**Kick-off: semi-dry western blot transfer unit**

Protein labs that blot in tanks use litres of buffer and lose hours. They want a bench unit that transfers from a gel between wet papers in about an hour, driven by the supply they already own. We expect to sell 1,500 a year.

**Use**
- Gels from 70×80 to 140×160 mm. The paper sets make wet stacks 3.2 to 12 mm thick; the plates must lie flat on all of them.
- Users may lay 1 kg on top, and it must press the stack.
- One gloved hand opens it, with 10 N or less. It then leaves both hands free, and the wet upper electrode is never put down on the bench.
- Bubbles are rolled out of the stack in place, at about 10 N.
- Our existing film mask, 165×185 mm and up to 0.4 mm thick, must lie flat on the lower electrode.

**Electrical**
- Up to 30 V, 0.5 A and 15 W. Leads fit supply sockets for 4 mm shrouded plugs (IEC 61010-031).
- Some supplies reach 600 V. Neither that nor swapped leads may damage the unit.
- Both electrodes are dead before a finger can reach them (IEC 61010-1).
- Run without a stack, the bare electrodes stay at least 2 mm apart.

**Environment**
- Rooms from 4 to 45 °C. Buffer contains up to 20% methanol.
- Drips stay inside and away from the wiring. What the stack wets most is rinsed at the sink, without tools and without carrying the wiring there.

**Size and cost**
- Closed, at most 420 mm wide, 500 mm deep and 110 mm high on the thickest stack, leads apart.
- Under 4.5 kg, as it is stored in a cupboard between runs.
- Factory cost of 260 euros, with tooling spread over five years.

## Design

**What the stack asks for**

The largest stack covers 224 cm², so 0.5 A is 2.2 mA/cm². Its thickness varies by 8.8 mm, yet both plates must lie flat on it. The water also splits: 0.5 A × 60 s / (2 × 96,485) × 24 L gives 3.7 mL of hydrogen a minute, and half as much oxygen. Both plates therefore need holes, and the enclosure needs vents.

**Staying flat from 3.2 to 12 mm**

A lift-off top would lie flat on anything, but the wet electrode would end up on the bench. So the top is a hinged lid.

An ordinary hinge fails. The largest stack's rear edge is 103 mm from the pins. A lid set flat for 3.2 mm would tilt about 4.9° on a 12 mm stack, and stand nearly 14 mm clear of its front edge.

Springs under the lower plate could take up the difference. To keep the force change within 10 N over 8.8 mm, they may total only 1.1 N/mm, and then a 10 N bubble roller sinks the plate by 9 mm. They would also sit in buffer.

I keep the lower plate firm and let the hinge rise. Each lid lug carries a 5 mm pin in upright slots 5.3 mm wide; the outer one is 16 mm long. The lid can lie flat at any gap from 2.5 to 13 mm. Its own 13 N is the clamp: 0.58 kPa on the largest stack, and about 1.0 kPa with 1 kg on top.

**A lid that stays up**

Each lug has a heel that meets the housing's rear wall at 105°, past upright, so weight holds the lid open without a stay. Lifting takes about 5.6 N: 13 N acting roughly 175 mm ahead of the pins, lifted at 405 mm.

The heels are only about 14 mm below the pins. With all feet under the housing, I estimate that 8 N pushed back on the open tongue would lift the front ones, and a hand may use 10 N to open it. So the rear feet stand 60 mm further back, on ears of the bottom cover, outside the cathode's width so that its drips don't land there. The unit's 36 N then adds 2.2 N·m, or almost 5 N at the tongue, 449 mm above the bench. It takes about 13 N to tip the unit, or about 10 N with the tray at the sink.

That is 13 N × 395 mm, plus about 0.8 N·m from the lid's own 13 N some 60 mm behind the pins, or about 430 N at the pins. The hinge clevises are therefore bent from 2 mm stainless 304, and housing buttresses 4 mm thick stand 0.2 mm behind their legs.

**Platinum only where the gel lies**

An anode in wet buffer corrodes unless it is noble. Platinised titanium lasts, and it is the cost risk. A plate filling the tray would be 250×277 mm, or about 690 cm². Mine is 178×192×0.8 mm, or 342 cm², and a routed PVC frame covers the rest. The price is twelve nylon screws.

The cathode is negative, so 1 mm stainless 316 serves. It is about as large as the frame, so its five nylon screws sit outside the window. With no stack, the four corner heads, 2.6 mm high, stand on the tray through notches in the frame and hold the plates apart.

The frame is 2.4 mm thick, 0.8 mm below the cathode on the thinnest stack. A 168×188×0.5 mm rebate underneath takes the ends of the mask.

**Wet parts to the sink, wiring stays**

With an anode fixed in the housing, the whole unit would go to the sink. Instead, anode and frame sit on a lift-out tray of glass-filled polypropylene. The frame overhangs the tray by 3 mm at each side, above finger scoops in the housing.

A 4 mm pin, welded into the anode, plugs into a sealed socket. The socket stands on a chimney 15 mm above the floor of a closed well. A bell under the tray covers the chimney and finds it 1.5 mm of travel before the pin enters. A foam washer on the pin is squeezed from 3 to 2.2 mm over the socket.

**Electronics in front, not underneath**

Only 8 mm lies between the well and the bottom cover. A board there would add height and sit below the liquid. The footprint has room in front, so the board goes under the sloping label, near the lid's front edge, where opening moves the lid most. Two magnets there work a reed switch in each pole.

A diode blocks swapped leads. A transistor opens the return a little above 30 V, and a 0.5 A resettable breaker limits current. So far the model shows the board bare, without the diode, transistor or reed switches. The cathode's wire enters through a sealed gland on the hinge line.

**Making 1,500 a year**

- Housing and lid: injection-moulded PC-ABS V0, tough in a cold room. Over five years 7,500 sets share the moulds. The 3 mm housing walls keep mass down. A slide forms the two holes in the lead pocket.
- The lid skin is 4.4 mm because of its unribbed tongue. A hand leaning 100 N acts 83 mm beyond the front skirt; over about 120 mm of width that is 21 MPa. A 3 mm skin would see 46 MPa.
- Tray: moulded in a straight pull, then tapped, as are the lid's bosses.
- Electrodes: turret punched with cluster tools, which suits regular hole grids. The anode is platinised after its pin is in and ground flush.
- Frame: routed from sheet, since a fourth mould for a flat ring would work against the cost aim.
- Bottom cover: laser-cut aluminium, powder coated; the ears for the rear feet are part of its outline. The clevises are laser cut and bent.

Leads, breaker, bushing, socket, gland, magnets, pins, spacers, feet and screws are bought.

**Building it**

1. Fit socket and gland to the housing.
2. Put the foam washer on the anode's pin, screw anode and frame to the tray, and plug the tray in.
3. Clinch the terminal standoff into the cathode and attach its wire. Lay the magnets in the lid and screw the cathode over them.
4. Press the pins through clevises, spacers and lugs. Lower the lid, then open it to hold the hinge screws while the nuts are tightened from below.
5. Fit breaker, bushing, leads and board; wire them and close the cover.
6. Add feet and labels, then test polarity, interlock and limits on a dummy load.

**Against the brief**

- Gel sizes and 3.2 to 12 mm stacks: met for stacks laid in the middle; the slots allow 2.5 to 13 mm. On a small stack laid well off centre the lid tilts, so the frame needs marks that show the middle.
- Transfer in about an hour: to be tested on the smallest and largest gels.
- 1 kg on top: met in layout if it is laid over the stack, since nothing else carries the closed lid. Evenness of pressure is to be tested.
- Opening force: met, 5.6 N, or about 7 N if a wet 12 mm stack of some 270 g sticks to the cathode, against 10 N. Staying open: met at 105°.
- Rolling bubbles: met; the anode rests on ribs, not springs. Even one tray rib alone, 15 mm deep over 168 mm, would sag only about 0.3 mm under 10 N.
- Mask: met. It lies flat over the pin's head too, which is ground flush before platinising; left 0.3 mm proud, the head would lift the mask near one edge, 6 mm outside the largest stack.
- Plugs: met, 4 mm shrouded.
- 30 V and 0.5 A, swapped leads: to be tested. The thermal breaker holding 0.5 A in a 45 °C room needs particular attention: it trips at a lower current when hot, so its rating must be chosen from its derating curve.- 600 V supplies: missed, as the bought parts fall short: plugs and leads are specified for 30 V and the breaker for 50 V DC. All that can meet 600 V must be rated for it.
- Dead before touch: missed at the rear on thick stacks. Between the hinges the housing would be open to the back, about 25 mm high and 76 mm wide under the closed lid, and a finger could reach the live cathode's edge some 50 mm in. A guard 17 mm high, moulded across this opening, leaves about 9 mm on the thinnest stack. From about 6 mm of stack, though, a 12 mm test finger passes over it, and soon over the blocks beside it. At the front and sides it is to be tested, above all on a 12 mm stack, when the closed lid stands about 17 mm clear of the housing. A 12 mm test finger passes that gap, so all round, the lid's skirt must reach down past the cathode's edge and shut that finger out until the switches open. With no stack in it must clear both frame and well, which are only 3.5 mm apart at the front, so its fit is to be checked.
- Bare electrodes: 2.5 mm apart by the nominal sizes, over the flush pin head as well; a proud one would take 0.3 mm of that. This leaves 0.5 mm for warped mouldings, so it is to be tested.
- Methanol and the 4 to 45 °C range: to be tested.
- Drips: missed with the lid open. The wet cathode then hangs at or just behind the top of the rear wall, so its drips can run down the outside. The lid needs a gutter under the cathode's lower edge, with a lip that keeps the liquid in until it is back over the well; its swing past the housing's rear blocks and guard is to be checked. Keeping drips off the wiring is to be tested.
- Rinsing: met for the anode, frame and tray, which lift out without tools at about 10 N; missed for the cathode, which stays in the lid and is cleaned there. The cathode needs catches worked by hand instead of screws, which must also hold the plates apart as the screw heads do, a plug on its wire and a separate cover for the magnets, at a cost to be worked out. The 10 mm of finger room is tight for thick gloves.
- Size: met, about 380×494 mm with the rear feet, and 98 mm high on a 12 mm stack.
- Mass: met, 3.7 kg.
- Cost: not costed. Parts, platinising, assembly and each unit's share of the tooling must be added up against 260 euros before release.

Some weak spots remain. The open lid reaches about 110 mm behind the housing. A push of about 13 N on its tongue, or about 10 N with the tray at the sink, tips the unit or, if the housing is held, loads the hinges about 28 times over. The hinges must bear about 350 N at a 10 N push and 430 N before the unit tips, nearly all of it on the one behind the tongue, which is to be tested. Against tipping, the housing needs ballast at its front, within the 0.75 kg that the mass limit leaves for all changes; the hinges must then bear more before it tips. There is no damper, so the lid must be lowered by hand. Dropped, it can hit fingers in the well, so it needs a stay that damps only closing and leaves the lid free on the stack. The well has no drain and must be wiped. Scouring would strip the platinum.

Not yet in the model that follows, and all holding up its release:

- For safety: reed switches and the board's other parts, deeper skirt all round, damped stay, front ballast.
- For the brief: gutter, removable cathode, centring marks, parts rated for 600 V, breaker rated for 45 °C.

design.py (build123d, millimetres) builds the pieces and their assembly, and ends with product, the parts list, where each made piece names the folder of its shop programs. Its other words: bodies: what moves as one, the first standing still; joins: how the copies of a body hold; joints: a tree, each at 0 in the pose drawn; after: joints that move first; holds_by: the pair that keeps a setting, or hand, or load; loose: taken away before the rest moves; stops: copies that meet at the end of a range; cables: drawn only; order: each copy with the way it comes from, and how far; show: about six seconds of the product at work; comes_out: pulls right out; prop: only held or worked on; carries: the load of its use; yearly: how many are made in a year; spec: the ratings, loads, sizes and flows of such a product; turn: leaves its place by turning. Part 1 of 2:

FILE: design.py
"""Semi-dry blot transfer unit, 14 x 16 cm: a cathode in a lid on slotted hinges rests on the stack, over an anode in a lift-out tray."""
from functools import cache
from math import acos, cos, degrees, radians, sin, sqrt, tan

from build123d import *


# Base
WALL = 3
RIM_Z, ARCH_Z, HULL_TOP = 4, 16.5, 80
FRONT_Y, CORNER_Y, REAR_Y = -223, -205, 224.5
WAIST_X, WAIST_Y, WAIST_R, BOW_R = 181, 22, 2850, 1010
SIDE_LEAN, FRONT_LEAN, REAR_LEAN = 20, 16, 9
FRONT_CORNER_R, REAR_CORNER_R, EDGE_R = 5, 12, 2.5
CROWN_R, CROWN_Y, CROWN_Z = 2100, 52, 76
NOSE_Y, NOSE_R = -115, 270
WELL_DRAFT, RIB_DRAFT = 4, 0.5
LEDGE_Z = 52
FLOOR_Z = 29
WELL_FRONT = -119
UPPER_WELL, LOWER_WELL = (138.5, 174, 189), (132, 164, 174)  # half width, y of the rear corners, y of the rear point
NOTCH_W = 76
GUARD = (211.2, 213.2, 69)  # y of both faces, and top, of the wall that keeps fingers out of the notch
SCOOP_W, SCOOP_DEPTH = 50, 12  # finger room in the ledge at both sides of the tray
POCKET_X, POCKET_Y, POCKET_Z = (87, 119), 194, 41
TAB_Z, HINGE_SCREW_X = 65.5, 78
PANEL = Plane((-168, 126, 34), x_dir=(0, -1, 0), z_dir=(-cos(radians(1)), 0, sin(radians(1))))
PANEL_W, PANEL_PITCH = 42, 20
BREAKER_HOLE, BUSHING_HOLE = (9.8, 9), (11, 9.8)  # diameter, and size over one flat or two
LABEL = Plane((0, -129, 62.3), x_dir=(1, 0, 0), z_dir=(0, -sin(radians(14)), cos(radians(14))))
LABEL_X, LABEL_DEPTH, LABEL_BOW_R, FILM = (-139, 32), 76, 700, 0.25
WARNING_Y, WARNING_Z = 158, 19
COVER_Z, COVER_T, COVER_GAP, COVER_HOLE = 16, 2, 1, 4
BOSS_D, PILOT_D = 6.5, 2.4  # for 2.9 thread-forming screws
COVER_SCREWS = [(s * x, y) for x, y in ((158, -190), (120, -40), (120, 86), (103, 205)) for s in (-1, 1)]
FEET = [(s * x, y) for x, y in ((140, -182), (150, 260)) for s in (-1, 1)]
EAR_W = 32  # ears of the cover carry the rear feet behind the base, so that the open lid doesn't tip it
CHIMNEY_D, CHIMNEY_Z, SOCKET_D, SOCKET_HEAD = 22, 44, 8, 2.5  # the anode's socket stands above the drips
GLAND_X, GLAND_D = -30, 6  # the cathode's wire enters the base on the hinge line

# Protection board under the label, with a reed switch in each pole
BOARD_X, BOARD_Y, BOARD_Z, BOARD_SIZE, BOARD_T, BOARD_PITCH = -21.25, -141, 46, (124, 36), 1.6, 100
BOARD_PADS = {"plus": (-39, -5), "minus": (-39, -12), "anode": (-58, 8), "cathode": (58, 8)}
REED_PITCH, REED_Y, REED_LEADS = 85, 15, 28

# Lid and cathode
LID_Z, LID_EDGE_Z, LID_T, LID_DRAFT = 89.1, 73, 4.4, 2  # the plain tongue bears a leaning hand
LID_WAIST, LID_REAR, LID_CUT = (158.5, 15), 220, (41, -122)
LID_WAIST_R, LID_CUT_R, TONGUE_Y, TONGUE_R = 3000, 3000, -208, 950
HINGE_Y, HINGE_Z, OPEN = 206, 54, 105
PIN_D, PIN_LENGTH = 5, 30
LUG_X, LUG_T, LUG_R, LUG_HOLE = 103, 3.6, 6.5, PIN_D - 0.03
HEEL_Z = (37.5, 42)  # where the heel of each lug lies on the base's rear wall when the lid is open
CATHODE_T, CATHODE_HEAD = 1, 2.6  # without a stack, the heads of its screws stand on the tray
CATHODE_FRONT, CATHODE = -115.5, (128, 161, 172)
CATHODE_HOLE, CATHODE_PITCH, PATCH, PATCH_GRID = 2.5, (5, 4.5), (4, 6), (12, 10)  # staggered holes, in patches
RIB_T, LID_RIB_PITCH, VENT_W, FRONT_VENT_X = 1.9, 42.5, 3, -16
STANDOFF, STANDOFF_D, STANDOFF_H = (-62, 161), 4.2, 8  # self-clinching; it holds the cathode's terminal above the wet plate
# Over the reed switches: 2.5 mT with a 12 mm stack, 1.2 mT with the lid's front 20 up, before a finger gets under it
MAGNET_D, MAGNET_LENGTH, MAGNET_PLAY = 6, 25, 0.4

# Tray and anode, about the middle of the anode's face
TRAY_Y, ANODE_Z, TRAY_CORNER_R = 23, 53, 8
FRAME_SIZE, FRAME_T, WINDOW = (256, 277), 2.4, (166, 176)  # 3/32 inch sheet, 0.8 thinner than the thinnest stack
MASK_ROOM, MASK_GAP = (168, 188), 0.5
FINGER_LIP = 3  # the frame overhangs the tray at both sides, to lift it out by
ANODE_SIZE, ANODE_T, ANODE_PLAY, ANODE_PINCH = (178, 192), 0.8, 1.6, 0.1
ANODE_HOLE, ANODE_PITCH, ANODE_GRID = 3.2, 6.35, (21, 27)
TERMINAL, TERMINAL_D = (-79, 6 * ANODE_PITCH), 6
COLLAR_D, COLLAR_H, PLUG_D, PLUG_DEPTH, PLUG_TIP = 8, 3.5, 4, 12.5, 1.5  # the anode's pin fits a 4 mm socket
FRAME_SCREWS = [(s * 95, k * 70.5) for s in (-1, 1) for k in (-1, 0, 1)] + [(k * 70.5, s * 100) for s in (-1, 1) for k in (-1, 0, 1)]
NOTCH_PITCH = (238, 238)
M4_CLEAR, M4_CORE, M4_BOSS, M4_DEPTH = 4.5, 3, 8, 11
SINK_D, SUNK_HEAD_D, SUNK_HEAD_H = 8.6, 7.5, 2.2  # DIN 74 A for DIN 963 M4
GRID_DEPTH, LEG_D, LEG_PITCHES, BELL_BORE = 16, 8, ((224, 230), (174, 184)), CHIMNEY_D + 3
STACK, THICKEST = (70, 80, 3.5), 12  # a mini gel between its membrane and papers

# Heights of a ring terminal and an M4 washer
TERMINAL_T, WASHER_T = 0.6, 0.8

# Hinge clevis
CLEVIS_T, CLEVIS_W, CLEVIS_END_R, CLEVIS_LEGS, CLEVIS_Z = 2, 12, 5.5, (90.5, 115.5), POCKET_Z + 0.5
SLOT_W, SLOT_X = PIN_D + 0.3, 84  # the inner leg's slot runs on through the bend, into the tab

DECK_Z, CATHODE_Z = ANODE_Z - ANODE_PINCH, ANODE_Z + STACK[2]
SKIRT_Z = CATHODE_Z + CATHODE_T
TRAY_SIZE, RECESS = (FRAME_SIZE[0] - 2 * FINGER_LIP, FRAME_SIZE[1]), ANODE_T - ANODE_PINCH
RISE = [DECK_Z + CATHODE_HEAD - CATHODE_Z, THICKEST + 1 - STACK[2]]  # of the lid, from no stack to the end of the slots
SLOT_Z = (HINGE_Z + RISE[0] - 0.5 - PIN_D / 2, HINGE_Z + RISE[1] + PIN_D / 2)
CHIMNEYS = [TERMINAL, (-TERMINAL[0], TERMINAL[1])]
PLUG_END = CHIMNEY_Z + SOCKET_HEAD - PLUG_DEPTH - ANODE_Z
MAGNET_XS, MAGNET_Y = [BOARD_X + s * REED_PITCH / 2 for s in (-1, 1)], CATHODE_FRONT + RIB_T + (MAGNET_D + MAGNET_PLAY) / 2


def grid(pitch, count, y=0):
    return [((i - (count[0] - 1) / 2) * pitch[0], y + (j - (count[1] - 1) / 2) * pitch[1]) for j in range(count[1]) for i in range(count[0])]


def corners(pitch, y=0):
    return grid(pitch, (2, 2), y)


CATHODE_SCREWS = [*corners(NOTCH_PITCH, TRAY_Y), (0, CATHODE[2] - 5)]
PATCH_PITCH = (PATCH[0] * CATHODE_PITCH[0], PATCH[1] * CATHODE_PITCH[1])
CLEVIS_LINE = [(HINGE_SCREW_X - CLEVIS_W / 2, TAB_Z + CLEVIS_T / 2), (CLEVIS_LEGS[0], TAB_Z + CLEVIS_T / 2), (CLEVIS_LEGS[0], CLEVIS_Z + CLEVIS_T / 2),
               (CLEVIS_LEGS[1], CLEVIS_Z + CLEVIS_T / 2), (CLEVIS_LEGS[1], SLOT_Z[1] + 3.5)]
UP = (Align.CENTER, Align.CENTER, Align.MIN)
DOWN = (Align.CENTER, Align.CENTER, Align.MAX)


def slope(angle):
    return tan(radians(angle))


def box_outline(x0, x1, y0, y1, radius=0):
    with BuildSketch() as outline:
        with Locations(((x0 + x1) / 2, (y0 + y1) / 2)):
            Rectangle(abs(x1 - x0), abs(y1 - y0))
        if radius:
            fillet(outline.vertices(), radius)
    return outline.sketch


def gable_outline(front, sizes, rear_radius=0):
    """A rectangle whose rear edge rises to a shallow point."""
    half, corner, point = sizes
    with BuildSketch() as outline:
        Polygon((-half, front), (half, front), (half, corner), (0, point), (-half, corner), align=None)
        if rear_radius:
            fillet(outline.vertices().group_by(Axis.Y)[1], rear_radius)
            fillet(outline.vertices().group_by(Axis.Y)[0], 3)
    return outline.sketch


def drafted(outline, tip, root, draft=RIB_DRAFT, grow=0):
    """A prism that has this outline, grown by grow, at the height tip and widens toward root."""
    height = abs(root - tip)
    with BuildPart() as prism:
        with BuildSketch():
            add(outline)
            offset(amount=grow + height * slope(draft), kind=Kind.INTERSECTION)
        extrude(amount=height, taper=draft)
    return Pos(Z=root) * (prism.part if tip > root else prism.part.mirror(Plane.XY))


def peg(diameter, tip, root, draft=RIB_DRAFT):
    """A round boss or core pin that widens from tip to root."""
    height = abs(root - tip)
    return Solid.make_cone(diameter / 2, diameter / 2 + height * slope(draft), height, Plane((0, 0, tip), z_dir=(0, 0, root - tip)))


def pilot(mouth, end):
    """The cored hole for a thread-forming screw."""
    return peg(PILOT_D - 2 * abs(end - mouth) * slope(RIB_DRAFT), end, mouth)


def dome(top):
    """All that lies under the crown whose highest point is at top."""
    return Pos(0, CROWN_Y, top - CROWN_R) * Rot(0, 90, 0) * Solid.make_sphere(CROWN_R)


def turned(*profile):
    with BuildPart() as body:
        with BuildSketch(Plane.XZ):
            Polygon(*profile, align=None)
        revolve(axis=Axis.Z)
    return body.part


def strip(line, thickness, radius, width, plane):
    """Sheet bent along a middle line, with this inside radius."""
    with BuildPart() as bent:
        with BuildSketch(plane):
            with BuildLine():
                FilletPolyline(*line, radius=radius + thickness / 2)
            trace(line_width=thickness)
        extrude(amount=width / 2, both=True)
    return bent.part


def flatted(diameter, low, high):
    """A circle that is cut off at these two x."""
    with BuildSketch() as outline:
        Circle(diameter / 2)
        add(box_outline(low, high, -diameter, diameter), mode=Mode.INTERSECT)
    return outline.sketch


def side_x(y, z, inset=0):
    return WAIST_X + WAIST_R - sqrt((WAIST_R + (z - RIM_Z) * slope(SIDE_LEAN) + inset) ** 2 - (y - WAIST_Y) ** 2)


def base_plan(z, inset=0):
    """The leaning walls at the height z: a bowed front, waisted sides and a straight back."""
    rise = z - RIM_Z
    with BuildSketch() as plan:
        with Locations((0, FRONT_Y + BOW_R)):
            Circle(BOW_R - rise * slope(FRONT_LEAN) - inset)
        add(box_outline(-200, 200, -240, REAR_Y - rise * slope(REAR_LEAN) - inset), mode=Mode.INTERSECT)
        with Locations((0, WAIST_Y)), PolarLocations(WAIST_X + WAIST_R, 2):
            Circle(WAIST_R + rise * slope(SIDE_LEAN) + inset, mode=Mode.SUBTRACT)
        fillet(plan.vertices().filter_by(lambda v: v.Y > 0), REAR_CORNER_R - inset)
        fillet(plan.vertices().filter_by(lambda v: v.Y < 0), max(FRONT_CORNER_R - inset, 2))
    return plan.sketch


def label_outline():
    with BuildSketch() as outline:
        with Locations((0, LABEL_BOW_R - LABEL_DEPTH)):
            Circle(LABEL_BOW_R)
        add(box_outline(*LABEL_X, -2 * LABEL_DEPTH, 0), mode=Mode.INTERSECT)
        fillet(outline.vertices(), 8)
    return outline.sketch


def under_rim(drop=0):
    """All that lies under the base's lower edge, which arches along the sides."""
    with BuildPart() as under:
        with BuildSketch(Plane.YZ):
            with BuildLine():
                front, rear = (CORNER_Y + 2, RIM_Z - drop), (REAR_Y - 4, RIM_Z - drop)
                ThreePointArc(front, ((front[0] + rear[0]) / 2, ARCH_Z - drop), rear)
                Polyline(rear, (300, rear[1]), (300, -60), (-300, -60), (-300, front[1]), front)
            make_face()
        extrude(amount=260, both=True)
    return under.part


@cache
def base_body(inset=0):
    """The base as a solid lump, with every face set in by inset."""
    with BuildPart() as body:
        loft([Pos(Z=z) * base_plan(z, inset).face() for z in (0, HULL_TOP)], ruled=True)
        # Crowned top, which falls away more steeply over the nose
        axis = Axis((0, CROWN_Y, CROWN_Z - CROWN_R), (0, 1, 0))
        with BuildSketch(Plane.YZ) as profile:
            with BuildLine():
                centre, start = Vector(CROWN_Y, CROWN_Z - CROWN_R), degrees(acos((NOSE_Y - CROWN_Y) / CROWN_R))
                crown = CenterArc(centre, CROWN_R - inset, start, -12)
                nose = CenterArc(centre + Vector(CROWN_R - NOSE_R, 0).rotate(Axis.Z, start), NOSE_R - inset, start, 30)
                Polyline(crown @ 1, ((crown @ 1).X, -40), ((nose @ 1).X, -40), nose @ 1)
            make_face()
        revolve(profile.sketch.face().rotate(axis, -7), axis, 14, mode=Mode.INTERSECT)
        if not inset:
            top = body.edges().filter_by(lambda e: min(v.Z for v in e.vertices()) > 30)
            fillet(top - [top.sort_by_distance((0, NOSE_Y, CROWN_Z))[0]], EDGE_R)
        # Well with its ledge, the notch between the rear blocks, and the hinge pockets
        pit = lambda outline, floor, draft: drafted(outline, floor - inset, HULL_TOP, draft, inset * (1 - slope(draft)))
        add(pit(gable_outline(WELL_FRONT, UPPER_WELL, 18), LEDGE_Z, WELL_DRAFT), mode=Mode.SUBTRACT)
        if not inset:
            fillet(body.edges(Select.LAST).filter_by(lambda e: all(v.Z > LEDGE_Z + 1 for v in e.vertices())), 1.2)
        add(pit(box_outline(-NOTCH_W / 2, NOTCH_W / 2, UPPER_WELL[1], 240), LEDGE_Z, WELL_DRAFT), mode=Mode.SUBTRACT)
        for s in (-1, 1):
            reach = CLEVIS_W / 2 + 0.3
            add(pit(box_outline(s * (POCKET_X[0] + 0.6), s * (POCKET_X[1] - 0.6), POCKET_Y, 240, 1), POCKET_Z, 1), mode=Mode.SUBTRACT)
            add(pit(box_outline(s * (HINGE_SCREW_X - reach), s * LUG_X, HINGE_Y - reach, HINGE_Y + reach, CLEVIS_W / 2), TAB_Z, 1), mode=Mode.SUBTRACT)
        narrowing = (LEDGE_Z - FLOOR_Z + inset) * slope(WELL_DRAFT)
        add(drafted(gable_outline(WELL_FRONT, LOWER_WELL, 10), FLOOR_Z - inset, LEDGE_Z + 1, WELL_DRAFT, inset - narrowing), mode=Mode.SUBTRACT)
        if not inset:
            fillet(body.edges().filter_by_position(Axis.Z, FLOOR_Z - 0.1, FLOOR_Z + 0.1), 1.2)
        half = UPPER_WELL[0] - SCOOP_DEPTH * slope(WELL_DRAFT)
        scoops = box_outline(-half, half, TRAY_Y - SCOOP_W / 2, TRAY_Y + SCOOP_W / 2)
        add(drafted(scoops, LEDGE_Z - SCOOP_DEPTH - inset, LEDGE_Z + 1, WELL_DRAFT, inset * (1 - slope(WELL_DRAFT))), mode=Mode.SUBTRACT)
        # Two chimneys locate the tray
        with Locations((0, TRAY_Y)), Locations(CHIMNEYS):
            add(peg(CHIMNEY_D - 2 * inset, CHIMNEY_Z - inset, FLOOR_Z - inset - 1, 2))
        if not inset:
            fillet(body.edges().filter_by_position(Axis.Z, CHIMNEY_Z - 0.1, CHIMNEY_Z + 0.1).filter_by(GeomType.CIRCLE), 2)
        # Label recess and lead pocket
        add(LABEL * drafted(label_outline(), -inset, 12, 40, 0.5 + inset / 2), mode=Mode.SUBTRACT)
        if not inset:
            fillet(body.edges(Select.LAST).filter_by(lambda e: all(LABEL.to_local_coords(Vector(v)).Z > 0.1 for v in e.vertices())), 2.5)
        with BuildSketch(mode=Mode.PRIVATE) as panel:
            Trapezoid(PANEL_W + 1, 80, 89, rotation=180)
        add(PANEL * drafted(panel.sketch, -inset, 25, 2, inset), mode=Mode.SUBTRACT)
    return body.part


def base_bosses():
    """Place, end and depth of hole of each screw boss under the base."""
    board = [((BOARD_X + s * BOARD_PITCH / 2, BOARD_Y), BOARD_Z + BOARD_T, 8.5) for s in (-1, 1)]
    depth = lambda y: 25 if y < WELL_FRONT else (POCKET_Z if y > POCKET_Y else FLOOR_Z) - WALL - COVER_Z - COVER_T + 0.5
    return board + [((x, y), COVER_Z + COVER_T, depth(y)) for x, y in COVER_SCREWS]


def make_base():
    with BuildPart() as base:
        add(base_body())
        add(base_body(WALL), mode=Mode.SUBTRACT)
        add(under_rim(), mode=Mode.SUBTRACT)
        for place, end, depth in base_bosses():
            boss = Pos(*place) * peg(BOSS_D, end, end + depth + (8 if place[1] < WELL_FRONT else 1))
            add(boss & base_body(WALL / 2))
            add(Pos(*place) * pilot(end, end + depth), mode=Mode.SUBTRACT)
        # Buttresses behind the legs of the clevises
        for x in (s * leg for leg in CLEVIS_LEGS for s in (-1, 1)):
            y = HINGE_Y + CLEVIS_W / 2 + 0.2
            add(drafted(box_outline(x - 4.5, x + 4.5, y, y + 4), HINGE_Z + 2, POCKET_Z - 1))
        add(drafted(box_outline(-NOTCH_W / 2 - 1.5, NOTCH_W / 2 + 1.5, GUARD[0], GUARD[1]), GUARD[2], LEDGE_Z - 1))
        # The cover's ears pass through the rear wall, which is open below them
        for x, _ in FEET[2:]:
            half = EAR_W / 2 + COVER_GAP
            add(drafted(box_outline(x - half, x + half, REAR_Y - 8, REAR_Y + 4), COVER_Z + COVER_T + 0.3, 0), mode=Mode.SUBTRACT)
        with Locations((-HINGE_SCREW_X, HINGE_Y, TAB_Z), (HINGE_SCREW_X, HINGE_Y, TAB_Z)):
            Hole(M4_CLEAR / 2, WALL)
        with Locations((TERMINAL[0], TRAY_Y + TERMINAL[1], CHIMNEY_Z)):
            Hole(SOCKET_D / 2 + 0.1, WALL)
        with Locations((GLAND_X, HINGE_Y, LEDGE_Z)):
            Hole(GLAND_D / 2 + 0.1, WALL)
        add(panel_pins(WALL + 1), mode=Mode.SUBTRACT)
    return base.part


def panel_pins(depth, out=1):
    """The holes for breaker and bushing, from out before the pocket's wall to depth behind its face."""
    d, flat = BREAKER_HOLE
    holes = flatted(d, -d, flat - d / 2), flatted(BUSHING_HOLE[0], -BUSHING_HOLE[1] / 2, BUSHING_HOLE[1] / 2)
    return [Solid.extrude(Plane(PANEL.origin + (-out, y, 0), x_dir=PANEL.x_dir, z_dir=(-1, 0, 0)) * hole.face(), (depth + out, 0, 0))
            for hole, y in zip(holes, (PANEL_PITCH / 2, -PANEL_PITCH / 2))]


def lid_plan(z):
    """The lid's drafted edge at the height z: waisted sides, and a tongue beside the label."""
    inset = (z - LID_EDGE_Z) * slope(LID_DRAFT)
    with BuildSketch() as cut:
        with Locations((0, LID_CUT[1] - LID_CUT_R)):
            Circle(LID_CUT_R + inset)
        add(box_outline(-200, LID_CUT[0] + inset, -260, 0), mode=Mode.INTERSECT)
    with BuildSketch() as plan:
        with Locations((0, TONGUE_Y + TONGUE_R)):
            Circle(TONGUE_R - inset)
        add(box_outline(-180, 180, -240, LID_REAR - inset), mode=Mode.INTERSECT)
        with Locations((0, LID_WAIST[1])), PolarLocations(LID_WAIST[0] + LID_WAIST_R, 2):
            Circle(LID_WAIST_R + inset, mode=Mode.SUBTRACT)
        add(cut.sketch, mode=Mode.SUBTRACT)
        fillet(plan.vertices().filter_by(lambda v: v.Y < 0).sort_by_distance((*LID_CUT, 0))[1:], 7 - inset)
        fillet(plan.vertices().sort_by_distance((*LID_CUT, 0))[0], 14 + inset)
        fillet(plan.vertices().group_by(Axis.Y)[-1], 18 - inset)
    return plan.sketch


@cache
def lid_plate():
    with BuildPart() as plate:
        loft([Pos(Z=z) * lid_plan(z).face() for z in (LID_Z - 28, LID_Z + 2)], ruled=True)
        add(dome(LID_Z), mode=Mode.INTERSECT)
        fillet(plate.faces().filter_by(GeomType.SPHERE)[0].edges(), 1)
    return plate.part


@cache
def lid_ribs(drilled=True):
    """Skirt, ribs, bosses, magnet pockets and lugs under the lid; they run up into its plate."""
    root = LID_Z + 1
    outline = gable_outline(CATHODE_FRONT, CATHODE)
    with BuildPart() as ribs:
        add(drafted(outline, SKIRT_Z, root))
        add(drafted(outline, root, SKIRT_Z, grow=-RIB_T - (root - SKIRT_Z) * slope(RIB_DRAFT)), mode=Mode.SUBTRACT)
        # Long ribs back the cathode; they are notched, and the cross ribs stop short of it, so that gas reaches the vents
        for k in range(-2, 3):
            x = k * LID_RIB_PITCH
            rear = CATHODE[2] - (CATHODE[2] - CATHODE[1]) * abs(x) / CATHODE[0]
            add(drafted(box_outline(x - RIB_T / 2, x + RIB_T / 2, CATHODE_FRONT + 1, rear - 1), SKIRT_Z, root))
        add(drafted(box_outline(5 - CATHODE[0], CATHODE[0] - 5, TRAY_Y - VENT_W / 2, TRAY_Y + VENT_W / 2), SKIRT_Z + 6, SKIRT_Z), mode=Mode.SUBTRACT)
        for k in range(4):
            y, half = TRAY_Y + (k / 3 - 0.5) * NOTCH_PITCH[1], CATHODE[0] + (-1 if k else 4)
            add(drafted(box_outline(-half, half, y - RIB_T / 2, y + RIB_T / 2), SKIRT_Z + 8, root))
        for s in (-1, 1):
            add(Pos(X=s * LUG_X) * lug(root))
            add(drafted(box_outline(s * (CATHODE[0] - 5), s * (CATHODE[0] + 2), TRAY_Y - VENT_W / 2, TRAY_Y + VENT_W / 2), SKIRT_Z + 18, SKIRT_Z), mode=Mode.SUBTRACT)
        add(drafted(box_outline(FRONT_VENT_X - VENT_W / 2, FRONT_VENT_X + VENT_W / 2, CATHODE_FRONT - 2, CATHODE_FRONT + 5), SKIRT_Z + 20, SKIRT_Z), mode=Mode.SUBTRACT)
        add(drafted(box_outline(STANDOFF[0] - 9, STANDOFF[0] + 9, 158, 172), SKIRT_Z + 14, SKIRT_Z), mode=Mode.SUBTRACT)
        # The cathode shuts each magnet in, between the skirt, three walls and two short ribs
        half, rear = (MAGNET_LENGTH + MAGNET_PLAY + RIB_T) / 2, MAGNET_Y + (MAGNET_D + MAGNET_PLAY) / 2
        with Locations([(x, 0) for x in MAGNET_XS]):
            add(drafted(box_outline(-half - RIB_T / 2, half + RIB_T / 2, rear, rear + RIB_T), SKIRT_Z, root))
            for k in (-3, -1, 1, 3):
                x, tip = k * half / 3, SKIRT_Z + (MAGNET_D + MAGNET_PLAY if abs(k) == 1 else 0)
                add(drafted(box_outline(x - RIB_T / 2, x + RIB_T / 2, CATHODE_FRONT + 1, rear + 1), tip, root))
        add(drafted(box_outline(-M4_BOSS / 2 + 0.5, M4_BOSS / 2 - 0.5, CATHODE_SCREWS[-1][1], CATHODE[2] - 1), SKIRT_Z, root))  # ties the rear boss to the skirt
        for x, y in CATHODE_SCREWS:
            ceiling = LID_Z - LID_T - (x ** 2 + (y - CROWN_Y) ** 2) / (2 * CROWN_R)
            add(Pos(x, y) * peg(M4_BOSS, SKIRT_Z, root))
            add(Pos(x, y) * peg(M4_CORE - 0.3, ceiling - 0.2, SKIRT_Z), mode=Mode.SUBTRACT)
        if drilled:
            with Locations(Plane.XY.offset(SKIRT_Z)), Locations(CATHODE_SCREWS):
                Cylinder(2, M4_DEPTH, align=UP, mode=Mode.SUBTRACT)
                Cylinder(3.3 / 2, M4_DEPTH + 3, align=UP, mode=Mode.SUBTRACT)
            with Locations((0, HINGE_Y, HINGE_Z)):
                Cylinder(LUG_HOLE / 2, 3 * LUG_X, rotation=(0, 90, 0), mode=Mode.SUBTRACT)
        add(dome(LID_Z - LID_T / 2), mode=Mode.INTERSECT)
    return ribs.part


def lug(root):
    heel = [Vector(HINGE_Y, HINGE_Z) + Vector(REAR_Y - (z - RIM_Z) * slope(REAR_LEAN) - HINGE_Y, z - HINGE_Z).rotate(Axis.Z, OPEN) for z in HEEL_Z]
    with BuildPart() as ear:
        with BuildSketch(Plane.YZ):
            with Locations((HINGE_Y, HINGE_Z)):
                Circle(LUG_R)
            Polygon((HINGE_Y - LUG_R, HINGE_Z), (HINGE_Y + LUG_R, HINGE_Z), heel[1], heel[0], (heel[0].X + 0.4, root), (HINGE_Y - LUG_R - 9, root), align=None)
        extrude(amount=LUG_T, both=True)
        add(drafted(box_outline(-LUG_T / 2, LUG_T / 2, HINGE_Y - 20, HINGE_Y + 20), HINGE_Z - LUG_R - 1, root), mode=Mode.INTERSECT)
    return ear.part


def make_lid(drilled=True):
    with BuildPart() as lid:
        add(lid_plate())
        add(dome(LID_Z - LID_T), mode=Mode.SUBTRACT)
        add(lid_ribs(drilled))
    return lid.part


def perforated(outline, holes, thickness):
    wires = [Wire.make_circle(d / 2, Plane((x, y, 0))) for d, places in holes for x, y in places]
    return Solid.extrude(Face(outline.face().outer_wire(), wires), (0, 0, thickness))


def make_cathode():
    # The four corner patches stay plain, for the screws
    patches = [p for k, p in enumerate(grid(PATCH_PITCH, PATCH_GRID)) if k % PATCH_GRID[0] not in (0, PATCH_GRID[0] - 1) or k // PATCH_GRID[0] not in (0, PATCH_GRID[1] - 1)]
    patch = [(x + (k // PATCH[0] % 2 - 0.5) * CATHODE_PITCH[0] / 2, y) for k, (x, y) in enumerate(grid(CATHODE_PITCH, PATCH))]
    holes = [(x + u, TRAY_Y + y + v) for x, y in patches for u, v in patch]
    return perforated(gable_outline(CATHODE_FRONT, CATHODE), [(CATHODE_HOLE, holes), (M4_CLEAR, CATHODE_SCREWS), (STANDOFF_D, [STANDOFF])], CATHODE_T)


def make_anode():
    w, d = ANODE_SIZE
    holes = [(ANODE_HOLE, grid((ANODE_PITCH, ANODE_PITCH), ANODE_GRID)), (TERMINAL_D + 0.1, [TERMINAL])]
    return perforated(box_outline(-w / 2, w / 2, -d / 2, d / 2), holes, ANODE_T)


def make_anode_pin():
    """Its head is welded tight in the anode and ground flush."""
    head, collar, plug, seat = TERMINAL_D / 2, COLLAR_D / 2, PLUG_D / 2, -ANODE_T - COLLAR_H
    return turned((0, 0), (head, 0), (head, -ANODE_T), (collar, -ANODE_T), (collar, seat), (plug, seat),
                  (plug, PLUG_END + PLUG_TIP), (plug / 2, PLUG_END), (0, PLUG_END))


def frame_outline():
    with BuildSketch() as outline:
        RectangleRounded(*FRAME_SIZE, TRAY_CORNER_R)
        # The notches clear the heads of the cathode's screws
        with GridLocations(NOTCH_PITCH[0] + 20, NOTCH_PITCH[1], 2, 2):
            SlotCenterToCenter(20, 12, mode=Mode.SUBTRACT)
        RectangleRounded(*WINDOW, 5, mode=Mode.SUBTRACT)
    return outline.sketch


def mask_room():
    with BuildSketch() as outline:
        RectangleRounded(*MASK_ROOM, 3.5)
    return outline.sketch


def make_frame():
    with BuildPart() as frame:
        extrude(frame_outline(), FRAME_T)
        extrude(mask_room(), MASK_GAP, mode=Mode.SUBTRACT)
        with Locations(Plane.XY.offset(FRAME_T)), Locations(FRAME_SCREWS):
            CounterSinkHole(M4_CLEAR / 2, SINK_D / 2, counter_sink_angle=90)
    return frame.part


def make_tray(drilled=True):
    """A deck on legs, with an open grid under the anode."""
    w, d, root, floor = TRAY_SIZE[0] / 2, TRAY_SIZE[1] / 2, -WALL, FLOOR_Z - DECK_Z
    u, v = WINDOW[0] / 2 + 1, WINDOW[1] / 2 + 1
    with BuildPart() as tray:
        for outline, depth, thickness in ((box_outline(-w, w, -d, d, TRAY_CORNER_R), 8, 2), (box_outline(-u - 2, u + 2, -v - 2, v + 2, 4), GRID_DEPTH, 2)):
            narrow = depth * slope(RIB_DRAFT)
            add(drafted(outline, -depth, 0, grow=-narrow))
            if depth < GRID_DEPTH:
                add(drafted(outline, root, -depth, grow=-thickness - narrow), mode=Mode.SUBTRACT)
        add(drafted(box_outline(-u, u, -v, v, 2), 0, -GRID_DEPTH), mode=Mode.SUBTRACT)
        # Ribs lie between the anode's rows of holes
        for k in range(8):
            y = (3 * k - 10.5) * ANODE_PITCH
            reach = w - 1 if k in (1, 6) else u + 1
            add(drafted(box_outline(-reach, reach, y - RIB_T / 2, y + RIB_T / 2), -GRID_DEPTH, -RECESS))
        for x in (-3.5 * ANODE_PITCH, 3.5 * ANODE_PITCH):
            add(drafted(box_outline(x - RIB_T / 2, x + RIB_T / 2, 1 - d, d - 1), -GRID_DEPTH, -RECESS))
        # Bells find the base's chimneys before the pin meets its socket, and keep drips off it
        mouth = floor + 1
        bore = peg(BELL_BORE - 2 * abs(mouth) * slope(RIB_DRAFT), 0, mouth)
        with Locations(CHIMNEYS):
            add(bore.split(Plane.XY.offset(root), Keep.BOTTOM), mode=Mode.SUBTRACT)
            add(peg(BELL_BORE + 2 * RIB_T, mouth, -RECESS) - bore)
        Box(ANODE_SIZE[0] + ANODE_PLAY, ANODE_SIZE[1] + ANODE_PLAY, RECESS, align=DOWN, mode=Mode.SUBTRACT)
        with Locations(FRAME_SCREWS):
            add(peg(M4_BOSS, -M4_DEPTH, root))
            add(Solid.make_cylinder(2, -root * 4, Plane((0, 0, 4 * root))) if drilled else peg(M4_CORE - 0.2, 0, -M4_DEPTH), mode=Mode.SUBTRACT)
        with Locations([place for pitch in LEG_PITCHES for place in corners(pitch)]):
            add(peg(LEG_D, floor, root))
            add(peg(LEG_D / 2, root, floor), mode=Mode.SUBTRACT)
    return tray.part


def make_clevis():
    with BuildPart() as clevis:
        add(strip(CLEVIS_LINE, CLEVIS_T, CLEVIS_T, CLEVIS_W, Plane.XZ))
        tab_end = clevis.edges().filter_by(Axis.Z).group_by(Axis.X)[0]
        leg_end = clevis.edges().filter_by(Axis.X).group_by(Axis.X)[-1].group_by(Axis.Z)[-1]
        fillet(tab_end + leg_end, CLEVIS_END_R)
        # The pins rise in upright slots, so that the lid lies flat on any stack
        for x, top in zip(CLEVIS_LEGS, (TAB_Z + 3 * SLOT_W, SLOT_Z[1])):
            with BuildSketch(Plane.YZ.offset(x)), Locations((0, (SLOT_Z[0] + top) / 2)):
                SlotOverall(top - SLOT_Z[0], SLOT_W, rotation=90)
            extrude(amount=1.5 * CLEVIS_T, both=True, mode=Mode.SUBTRACT)
        with BuildSketch(Plane.XY.offset(TAB_Z)):
            with Locations((SLOT_X, 0)):
                SlotOverall(2 * SLOT_W, SLOT_W, align=(Align.MIN, Align.CENTER))
            with Locations((HINGE_SCREW_X, 0)):
                Circle(M4_CLEAR / 2)
        extrude(amount=CLEVIS_T, both=True, mode=Mode.SUBTRACT)
    return clevis.part


def cover_outline():
    with BuildSketch() as outline:
        add(base_plan(COVER_Z + COVER_T, WALL + COVER_GAP))
        for x, y in FEET[2:]:
            add(box_outline(x - EAR_W / 2, x + EAR_W / 2, REAR_Y - 20, y + 11, 6))
        y = PANEL.origin.Y
        add(box_outline(-200, PANEL.origin.X + WALL + COVER_GAP, y - PANEL_W / 2 - 5, y + PANEL_W / 2 + 5, 2), mode=Mode.SUBTRACT)
        with Locations(COVER_SCREWS):
            Circle(COVER_HOLE / 2, mode=Mode.SUBTRACT)
    return outline.sketch


def make_cover():
    with BuildPart() as cover:
        extrude(cover_outline(), COVER_T, dir=(0, 0, 1))
    return cover.part


def make_board():
    with BuildPart() as board:
        with BuildSketch():
            Rectangle(*BOARD_SIZE)
            with GridLocations(BOARD_PITCH, 0, 2, 1):
                Circle(3.2 / 2, mode=Mode.SUBTRACT)
            with Locations(list(BOARD_PADS.values())):
                Circle(1.55 / 2, mode=Mode.SUBTRACT)
        extrude(amount=BOARD_T)
    return board.part


def film(outline):
    with BuildPart() as label:
        extrude(outline, FILM, dir=(0, 0, 1))
    return label.part


def make_label():
    return film(label_outline())


def make_warning_label():
    with BuildSketch() as outline:
        RegularPolygon(9.5, 3, rotation=90)
        fillet(outline.vertices(), 1)
    return film(outline.sketch)


def make_reset_label():
    return film(box_outline(-5.5, 5.5, -2.5, 2.5, 1))


# Bought parts
def tube(outer, bore, length):
    with BuildPart() as ring:
        with BuildSketch():
            Circle(outer / 2)
            Circle(bore / 2, mode=Mode.SUBTRACT)
        extrude(amount=length)
    return ring.part


def rod(diameter, length):
    return turned((0, 0), (diameter / 2, 0), (diameter / 2, length), (0, length))


def make_screw(d, length, head_d, head_h, edge):
    """A pan or button head with a cross recess."""
    with BuildPart() as screw:
        Cylinder(head_d / 2, head_h, align=UP)
        fillet(screw.edges().sort_by(Axis.Z)[-1], edge)
        with Locations((0, 0, head_h)):
            Box(0.45 * head_d, 0.12 * head_d, head_h / 2, align=DOWN, mode=Mode.SUBTRACT)
            Box(0.12 * head_d, 0.45 * head_d, head_h / 2, align=DOWN, mode=Mode.SUBTRACT)
        Cylinder(d / 2, length, align=DOWN)
    return screw.part


def make_nylon_screw(head, length):
    """A slotted M4 screw; head lists its outline from the top down."""
    with BuildPart() as screw:
        add(turned((0, head[0][1]), *head, (2, -length), (0, -length)))
        with Locations((0, 0, head[0][1])):
            Box(1.2, 10, 1, align=DOWN, mode=Mode.SUBTRACT)
    return screw.part


def make_nut(d, flats, height):
    with BuildPart() as nut:
        with BuildSketch():
            RegularPolygon(flats / 2, 6, major_radius=False)
            Circle(d / 2, mode=Mode.SUBTRACT)
        extrude(amount=height)
    return nut.part


def make_ring_terminal():
    with BuildPart() as terminal:
        with BuildSketch():
            Circle(3)
            Rectangle(7, 3, align=(Align.MIN, Align.CENTER))
            Circle(1.6, mode=Mode.SUBTRACT)
        extrude(amount=-TERMINAL_T)
        with BuildSketch(Plane.YZ.offset(6)), Locations((0, -1.7)):
            Circle(1.6)
        extrude(amount=5)
    return terminal.part


def make_socket():
    top, r = SOCKET_HEAD, PLUG_D / 2 + 0.02
    with BuildPart() as socket:
        add(turned((0, top - 15), (r, top - 15), (r, top - 0.6), (r + 0.6, top), (5.5, top), (6, top - 0.5), (6, 0),
                   (SOCKET_D / 2, 0), (SOCKET_D / 2, -9), (3, -9), (3, -15), (0, -15)))
        with Locations((0, 0, -15)):
            Box(0.6, 3, 5, align=DOWN)
    return socket.part


def make_gland():
    with BuildPart() as gland:
        add(turned((0, 11), (2.5, 11), (3.8, 8), (3.8, 0), (GLAND_D / 2, 0), (GLAND_D / 2, -8), (0, -8)))
        with Locations((0, 0, 0), (0, 0, 4)):
            add(make_nut(GLAND_D, 8, 3))
        Hole(1.1)
    return gland.part


def make_breaker():
    """A miniature thermal breaker with a flatted 3/8-27 neck; its tabs point to the rear, where there is room for their receptacles."""
    with BuildPart() as breaker:
        with Locations((0, 0, -WALL)):
            Box(14, 12, 18, align=DOWN)
        extrude(Pos(Z=-WALL) * flatted(9.5, -9.5, 4), WALL + 3.5)
        with Locations((0, 0, -WALL)):
            Cylinder(2.8, 10, align=UP, mode=Mode.SUBTRACT)
        with Locations((-10, 0, -8), (-10, 0, -17)):
            Box(6, 4.8, 0.8)
    return breaker.part


def make_breaker_button():
    return turned((0, -WALL), (2.75, -WALL), (2.75, 4.5), (2.25, 5), (0, 5))


def make_breaker_nut():
    with BuildPart() as nut:
        add(tube(15, 9.5, 3))
        chamfer(nut.edges().filter_by(GeomType.CIRCLE).group_by(Axis.Z)[-1].sort_by(SortBy.RADIUS)[-1], 0.8)
        with PolarLocations(15 / 2, 30):
            Box(0.6, 0.6, 3, rotation=(0, 0, 45), align=UP, mode=Mode.SUBTRACT)
    return nut.part


def make_bushing():
    """The flats of its hole shut it on the two 3.2 leads, and keep it from turning."""
    r, flat = BUSHING_HOLE[0] / 2 - 0.05, BUSHING_HOLE[1] / 2
    with BuildPart() as bushing:
        add(turned((0, 0), (r, 0), (r, -WALL - 0.1), (r + 0.5, -WALL - 0.1), (r - 0.6, -8), (0, -8)))
        Box(2 * flat, 20, 20, mode=Mode.INTERSECT)
        add(turned((0, 3), (6, 3), (7, 2), (7, 0), (0, 0)))
        with GridLocations(0, 3.4, 1, 2):
            Hole(2.8 / 2)
    return bushing.part


def make_plug():
    """The grip and fixed shroud of a 4 mm plug, IEC 61010-031."""
    grooves = [p for z in (19, 21.5, 24, 26.5) for p in ((4.5, z), (3.9, z + 0.3), (3.9, z + 0.9), (4.5, z + 1.2))]
    return turned((1.6, 0), (2.3, 0), (2.3, 3), (3, 3), (4.5, 18), *grooves, (4.5, 29), (3.95, 30), (3.95, 55), (3.3, 55), (3.3, 35), (1.6, 35))


def make_plug_pin():
    """4 mm across and 19 long, on a crimp shank."""
    return turned((0, 2), (1.6, 2), (1.6, 35), (2, 35), (2, 53), (1.2, 54), (0, 54))


def make_stack():
    with BuildPart() as stack:
        Box(*STACK, align=UP)
    return stack.part


def on_panel(along, up=0):
    return Location(PANEL) * Pos(along, up)


def lead(finish, d, *points):
    """A cable through points; a point that is given without its height lies on the bench."""
    points = [p if isinstance(p[0], str) else ("frame", p) for p in points]
    places = [Vector(*p, d / 2) if len(p) == 2 else Vector(*p) for _, p in points]
    ways = [(places[min(k + 1, len(places) - 1)] - places[max(k - 1, 0)]).normalized() for k in range(len(places))]
    return {"d": d, "finish": finish, "through": [[body, list(p), list(w)] for (body, _), p, w in zip(points, places, ways)]}

PLUGS = {"red": Pos(-263, 107, 4.5) * Rot(Z=-45) * Rot(Y=90), "black": Pos(-249, 124, 4.5) * Rot(Z=-52) * Rot(Y=90)}
TRAY, ANODE = Pos(0, TRAY_Y, DECK_Z), Pos(0, TRAY_Y, ANODE_Z)
BOARD = Pos(BOARD_X, BOARD_Y, BOARD_Z)
SOCKET, GLAND = Pos(TERMINAL[0], TRAY_Y + TERMINAL[1], CHIMNEY_Z), Pos(GLAND_X, HINGE_Y, LEDGE_Z)
CATHODE_LUG = Pos(*STANDOFF, CATHODE_Z + STANDOFF_H + TERMINAL_T) * Rot(Z=70)
FLIP = Rot(180, 0, 0)

if __name__ == "__main__":
    sides = [Rot(Z=a) for a in (0, 180)]
    hinges = [Pos(0, HINGE_Y) * side for side in sides]
    along_pin = lambda x: Pos(x, 0, HINGE_Z) * Rot(0, 90, 0)
    warning = Plane((-side_x(WARNING_Y, WARNING_Z), WARNING_Y, WARNING_Z), x_dir=((WARNING_Y - WAIST_Y) / WAIST_R, -1, 0),
                    z_dir=(-1, (WAIST_Y - WARNING_Y) / WAIST_R, slope(SIDE_LEAN)))
    tapping = make_screw(2.9, 9.5, 5.5, 2.4, 1)
    frame_screw = make_nylon_screw([(SUNK_HEAD_D / 2, 0), (SUNK_HEAD_D / 2, SUNK_HEAD_D / 2 - 2 - SUNK_HEAD_H), (2, -SUNK_HEAD_H)], 12)
    cathode_screw = make_nylon_screw([(3, CATHODE_HEAD), (3.5, CATHODE_HEAD - 0.5), (3.5, 0), (2, 0)], 10)
    hinge_screw, lock_nut = make_screw(4, 12, 8, 3.1, 1.6), make_nut(4, 7, 5)
    clevis, plug = make_clevis(), make_plug()
    pin, spacer, magnet = rod(PIN_D, PIN_LENGTH), tube(10, 5.2, 9), rod(MAGNET_D, MAGNET_LENGTH)
    foot = turned((0, 0), (10, 0), (8.4, -COVER_Z), (0, -COVER_Z))
    assembly = Compound(children=[
        Location() * make_base(),  # Base-1
        Pos(Z=COVER_Z) * make_cover(),  # Bottom cover-1
        *[Pos(x, y, COVER_Z) * FLIP * tapping for x, y in COVER_SCREWS],  # Cover screw
        *[Pos(x, y, COVER_Z) * foot for x, y in FEET],  # Foot
        Location(LABEL) * make_label(),  # Label-1
        Location(warning) * make_warning_label(),  # Warning label-1
        on_panel(-5, -11.5) * make_reset_label(),  # Reset label-1
        on_panel(-PANEL_PITCH / 2) * make_breaker(),  # Breaker-1
        on_panel(-PANEL_PITCH / 2) * make_breaker_button(),  # Breaker button-1
        on_panel(-PANEL_PITCH / 2) * make_breaker_nut(),  # Breaker nut-1
        on_panel(PANEL_PITCH / 2) * make_bushing(),  # Lead bushing-1
        PLUGS["red"] * plug,  # Red plug-1
        PLUGS["black"] * plug,  # Black plug-1
        *[place * make_plug_pin() for place in PLUGS.values()],  # Plug pin
        BOARD * make_board(),  # Protection board-1
        *[BOARD * Pos(X=s * BOARD_PITCH / 2) * FLIP * tapping for s in (-1, 1)],  # Board screw
        SOCKET * make_socket(),  # Anode socket-1
        SOCKET * Pos(Z=-WALL) * FLIP * make_nut(SOCKET_D, 10, 2.5),  # Socket nut-1
        GLAND * make_gland(),  # Cable gland-1
        GLAND * Pos(Z=-WALL) * FLIP * make_nut(GLAND_D, 10, 3),  # Gland nut-1
        TRAY * make_tray(),  # Tray-1
        ANODE * Pos(Z=-ANODE_T) * make_anode(),  # Anode-1
        ANODE * Pos(*TERMINAL) * make_anode_pin(),  # Anode pin-1
        ANODE * Pos(*TERMINAL, -ANODE_T - COLLAR_H) * FLIP * tube(10, PLUG_D - 0.2, 3),  # Pin seal-1
        ANODE * make_frame(),  # Anode frame-1
        *[ANODE * Pos(x, y, FRAME_T - SINK_D / 2 + 2 + SUNK_HEAD_H) * frame_screw for x, y in FRAME_SCREWS],  # Frame screw
        ANODE * make_stack(),  # Blot stack-1
        Location() * make_lid(),  # Lid-1
        *[Pos(x - MAGNET_LENGTH / 2, MAGNET_Y, SKIRT_Z + MAGNET_D / 2) * Rot(Y=90) * magnet for x in MAGNET_XS],  # Interlock magnet
        Pos(Z=CATHODE_Z) * make_cathode(),  # Cathode-1
        Pos(*STANDOFF, CATHODE_Z) * tube(STANDOFF_D, 3, STANDOFF_H),  # Terminal standoff-1
        CATHODE_LUG * make_ring_terminal(),  # Ring terminal-1
        CATHODE_LUG * tube(7, 3.2, 0.5),  # Terminal washer-1
        CATHODE_LUG * Pos(Z=0.5) * make_screw(3, 6, 5.6, 2.4, 1.2),  # Terminal screw-1
        *[Pos(x, y, CATHODE_Z) * FLIP * cathode_screw for x, y in CATHODE_SCREWS],  # Cathode screw
        *[hinge * clevis for hinge in hinges],  # Hinge clevis
        *[hinge * along_pin(sum(POCKET_X) / 2 - PIN_LENGTH / 2) * pin for hinge in hinges],  # Hinge pin
        *[hinge * along_pin(CLEVIS_LEGS[0] + CLEVIS_T / 2) * spacer for hinge in hinges],  # Hinge spacer
        *[hinge * Pos(HINGE_SCREW_X, 0, TAB_Z + CLEVIS_T) * hinge_screw for hinge in hinges],  # Hinge screw
        *[hinge * Pos(HINGE_SCREW_X, 0, TAB_Z - WALL - WASHER_T) * tube(9, 4.3, WASHER_T) for hinge in hinges],  # Hinge washer
        *[hinge * Pos(HINGE_SCREW_X, 0, TAB_Z - WALL - WASHER_T) * FLIP * lock_nut for hinge in hinges],  # Hinge nut
    ])


def copies(name, count):
    return [f"{name}-{k + 1}" for k in range(count)]


def put(names, way, travel):
    return {"put": names, "from": way, "travel": travel}


def point(place, *at):
    return tuple((place * Pos(*at)).position)


def on_plug(colour, along):
    return point(PLUGS[colour], 0, 0, along)


def pad(name, below=0):
    return point(BOARD, *BOARD_PADS[name], -below)


ABOVE, BELOW = [0, 0, 1], [0, 0, -1]
BREAKER, BUSHING = on_panel(-PANEL_PITCH / 2), on_panel(PANEL_PITCH / 2)
PLUG = "4 mm shrouded DC power plug, 30 V 0.5 A, on its lead"
NYLON = {"finish": "#f0ece0 plastic", "material": "PA6"}
STAINLESS = {"finish": "stainless steel", "material": "stainless steel 316"}
PLATINISED = {"material": "titanium grade 2", "finish": "platinum"}
BREAKER_UNIT = {"bought": "thermal circuit breaker 0.5 A 50 V DC, push to reset", "finish": "black plastic", "material": "PA6"}
TERMINAL_PARTS = ["Terminal standoff-1", "Ring terminal-1", "Terminal washer-1", "Terminal screw-1"]
LID_PARTS = ["Lid-1", "Cathode-1", *TERMINAL_PARTS, *copies("Cathode screw", 5), *copies("Interlock magnet", 2), *copies("Hinge pin", 2), *copies("Hinge spacer", 2)]
TRAY_PARTS = ["Tray-1", "Anode-1", "Anode pin-1", "Pin seal-1", "Anode frame-1", *copies("Frame screw", 12)]
TONGUE, STACK_EDGE, FRAME_EDGE = [100, -199, 67.3], [STACK[0] / 2, TRAY_Y, CATHODE_Z - 1], [FRAME_SIZE[0] / 2 - 1, TRAY_Y, ANODE_Z]  # where the fingers take hold
LID_CURVE = [[0, 5.6], [30, 5.1], [60, 3.3], [95, 0], [OPEN, -1]]  # degrees, newtons at the tongue
POP, TRAY_OUT = 3, 60  # travel of the breaker's button; lift that frees the tray


def thread(male, d, pitch, start, end):
    return [{"male": male, "d": d, "pitch": pitch, "from": [0, 0, start], "to": [0, 0, end]}]


def tapped(places, start, end):
    return [{"male": False, "d": 4, "pitch": 0.7, "from": [x, y, start], "to": [x, y, end]} for x, y in places]


product = {
    "name": "Semi-dry blot transfer unit",
    "yearly": 1500,
    "pieces": {
        "Base": {"folder": "base", "material": "PC-ABS V0", "finish": "#4f4f5a plastic"},
        "Lid": {"folder": "lid", "material": "PC-ABS V0", "finish": "#8f8f8d plastic", "threads": tapped(CATHODE_SCREWS, SKIRT_Z, SKIRT_Z + M4_DEPTH)},
        "Tray": {"folder": "tray", "material": "PP-GF30", "finish": "#5c5c64 plastic", "threads": tapped(FRAME_SCREWS, 0, -M4_DEPTH)},
        "Anode frame": {"folder": "anode_frame", "material": "PVC", "finish": "#66666d plastic"},
        "Anode": {"folder": "anode", **PLATINISED},
        "Anode pin": {"folder": "anode_pin", **PLATINISED},
        "Cathode": {"folder": "cathode", "material": "stainless steel 316", "finish": "stainless steel"},
        "Hinge clevis": {"folder": "hinge_clevis", "material": "stainless steel 304", "finish": "stainless steel"},
        "Bottom cover": {"folder": "bottom_cover", "material": "aluminium 5052-H32", "finish": "dark grey paint"},
        "Protection board": {"folder": "protection_board", "material": "FR4", "finish": "green plastic"},
        "Label": {"folder": "label", "material": "PET", "finish": "#dcdcdf plastic"},
        "Warning label": {"folder": "warning_label", "material": "PET", "finish": "#e8c030 plastic"},
        "Reset label": {"folder": "reset_label", "material": "PET", "finish": "white plastic"},
        "Cover screw": {"bought": "TAPPING 2.9x9.5", **STAINLESS},
        "Board screw": {"bought": "TAPPING 2.9x9.5", **STAINLESS},
        "Frame screw": {"bought": "nylon countersunk screw DIN 963 M4x12", **NYLON, "threads": thread(True, 4, 0.7, -SUNK_HEAD_H, -12)},
        "Cathode screw": {"bought": "nylon cheese head screw DIN 84 M4x10", **NYLON, "threads": thread(True, 4, 0.7, 0, -10)},
        "Terminal standoff": {"bought": "STANDOFF M3x8", "finish": "stainless steel", "material": "stainless steel 420"},
        "Terminal screw": {"bought": "ISO7045 M3x6", **STAINLESS},
        "Terminal washer": {"bought": "DIN137 M3", **STAINLESS},
        "Ring terminal": {"bought": "crimp ring terminal M3, 0.5 mm2, with a sealing heat-shrink sleeve", "finish": "nickel", "material": "nickel"},
        "Cable gland": {"bought": "cable gland M6, IP68, for 2 to 3.2 mm", "finish": "black plastic", "material": "PA6", "threads": thread(True, GLAND_D, 1, 0, -8)},
        "Gland nut": {"bought": "ISO4035 M6", **NYLON},
        "Anode socket": {"bought": "sealed 4 mm panel socket, IP67, closed back, gold-plated contact cage", "finish": "#c8323c plastic", "material": "PA6", "grams": 3,
                         "threads": thread(True, SOCKET_D, 0.75, 0, -9)},
        "Socket nut": {"bought": "panel nut M8x0.75, 10 across flats", "finish": "nickel", "material": "brass C360", "threads": thread(False, SOCKET_D, 0.75, 0, 2.5)},
        "Pin seal": {"bought": "closed-cell silicone foam washer 10 x 3.8 x 3", "finish": "black rubber", "material": "foam"},
        "Interlock magnet": {"bought": "N35 rod magnet 6 x 25, epoxy coated", "finish": "black paint", "material": "NdFeB", "grams": 5.3},
        "Hinge pin": {"bought": "ISO2338 5x30", **STAINLESS},
        "Hinge spacer": {"bought": "nylon spacer 10 x 5.2 x 9", "finish": "black plastic", "material": "PA6"},
        "Hinge screw": {"bought": "ISO7045 M4x12", **STAINLESS},
        "Hinge washer": {"bought": "ISO7089 M4", **STAINLESS},
        "Hinge nut": {"bought": "ISO10511 M4", **STAINLESS},
        "Foot": {"bought": "FOOT 20x16", "finish": "black rubber"},
        "Breaker": {**BREAKER_UNIT, "grams": 10, "threads": thread(True, 9.5, 0.94, -WALL, 3.5)},
        "Breaker button": BREAKER_UNIT,
        "Breaker nut": {"bought": "knurled ring nut 3/8-27", "finish": "nickel", "material": "brass C360", "threads": thread(False, 9.5, 0.94, 0, 3)},
        "Lead bushing": {"bought": "snap-in strain relief grommet, double-D hole 11 x 9.8", "finish": "black plastic", "material": "PA6"},
        "Red plug": {"bought": PLUG, "finish": "#c8323c plastic", "material": "PVC"},
        "Black plug": {"bought": PLUG, "finish": "black plastic", "material": "PVC"},
        "Plug pin": {"bought": PLUG, "finish": "nickel", "material": "brass C360"},
        "Blot stack": {"bought": "wet blotting papers, membrane and gel, 70 x 80", "finish": "white paper", "material": "card", "grams": 20, "prop": True},
    },
    "bodies": {"frame": ["Base-1"], "lid": LID_PARTS, "tray": TRAY_PARTS, "stack": ["Blot stack-1"], "button": ["Breaker button-1"]},
    "joins": [
        ["Label-1", "Base-1", "glue"], ["Warning label-1", "Base-1", "glue"], ["Reset label-1", "Base-1", "glue"],
        *[[foot, "Bottom cover-1", "glue"] for foot in copies("Foot", 4)],
        ["Lead bushing-1", "Base-1", "snap"], ["Terminal standoff-1", "Cathode-1", "press"], ["Pin seal-1", "Anode pin-1", "press"],
        *[[pin, "Lid-1", "press"] for pin in copies("Hinge pin", 2)],
        ["Anode pin-1", "Anode-1", "weld"],  # by laser, all round the head, before plating
    ],
    "joints": [
        {"name": "lid", "type": "turn-slide", "on": "frame", "moves": "lid", "at": [0, HINGE_Y, HINGE_Z], "axis": ABOVE, "about": [-1, 0, 0],
         "range": {"slide": RISE, "turn": [0, OPEN]}, "holds_by": "hand"},
        {"name": "tray", "type": "slide", "on": "frame", "moves": "tray", "at": [0, TRAY_Y, DECK_Z], "axis": ABOVE, "range": [0, TRAY_OUT], "comes_out": True,
         "holds_by": "hand", "after": {"lid.turn": OPEN}},
        {"name": "stack", "type": "slide", "on": "tray", "moves": "stack", "at": [0, TRAY_Y, ANODE_Z], "axis": ABOVE, "range": [0, 400], "loose": True, "after": {"lid.turn": OPEN}},
        {"name": "reset", "type": "slide", "on": "frame", "moves": "button", "at": point(BREAKER), "axis": list(PANEL.z_dir), "range": [0, POP], "holds_by": ["Breaker-1", "Breaker button-1"]},
    ],
    "stops": [
        {"joint": "lid.slide", "at": RISE[0], "between": ["Cathode screw-1", "Tray-1"]}, {"joint": "lid.slide", "at": RISE[1], "between": ["Hinge pin-1", "Hinge clevis-1"]},
        {"joint": "lid.turn", "at": OPEN, "between": ["Lid-1", "Base-1"]}, {"joint": "tray", "at": 0, "between": ["Tray-1", "Base-1"]},
    ],
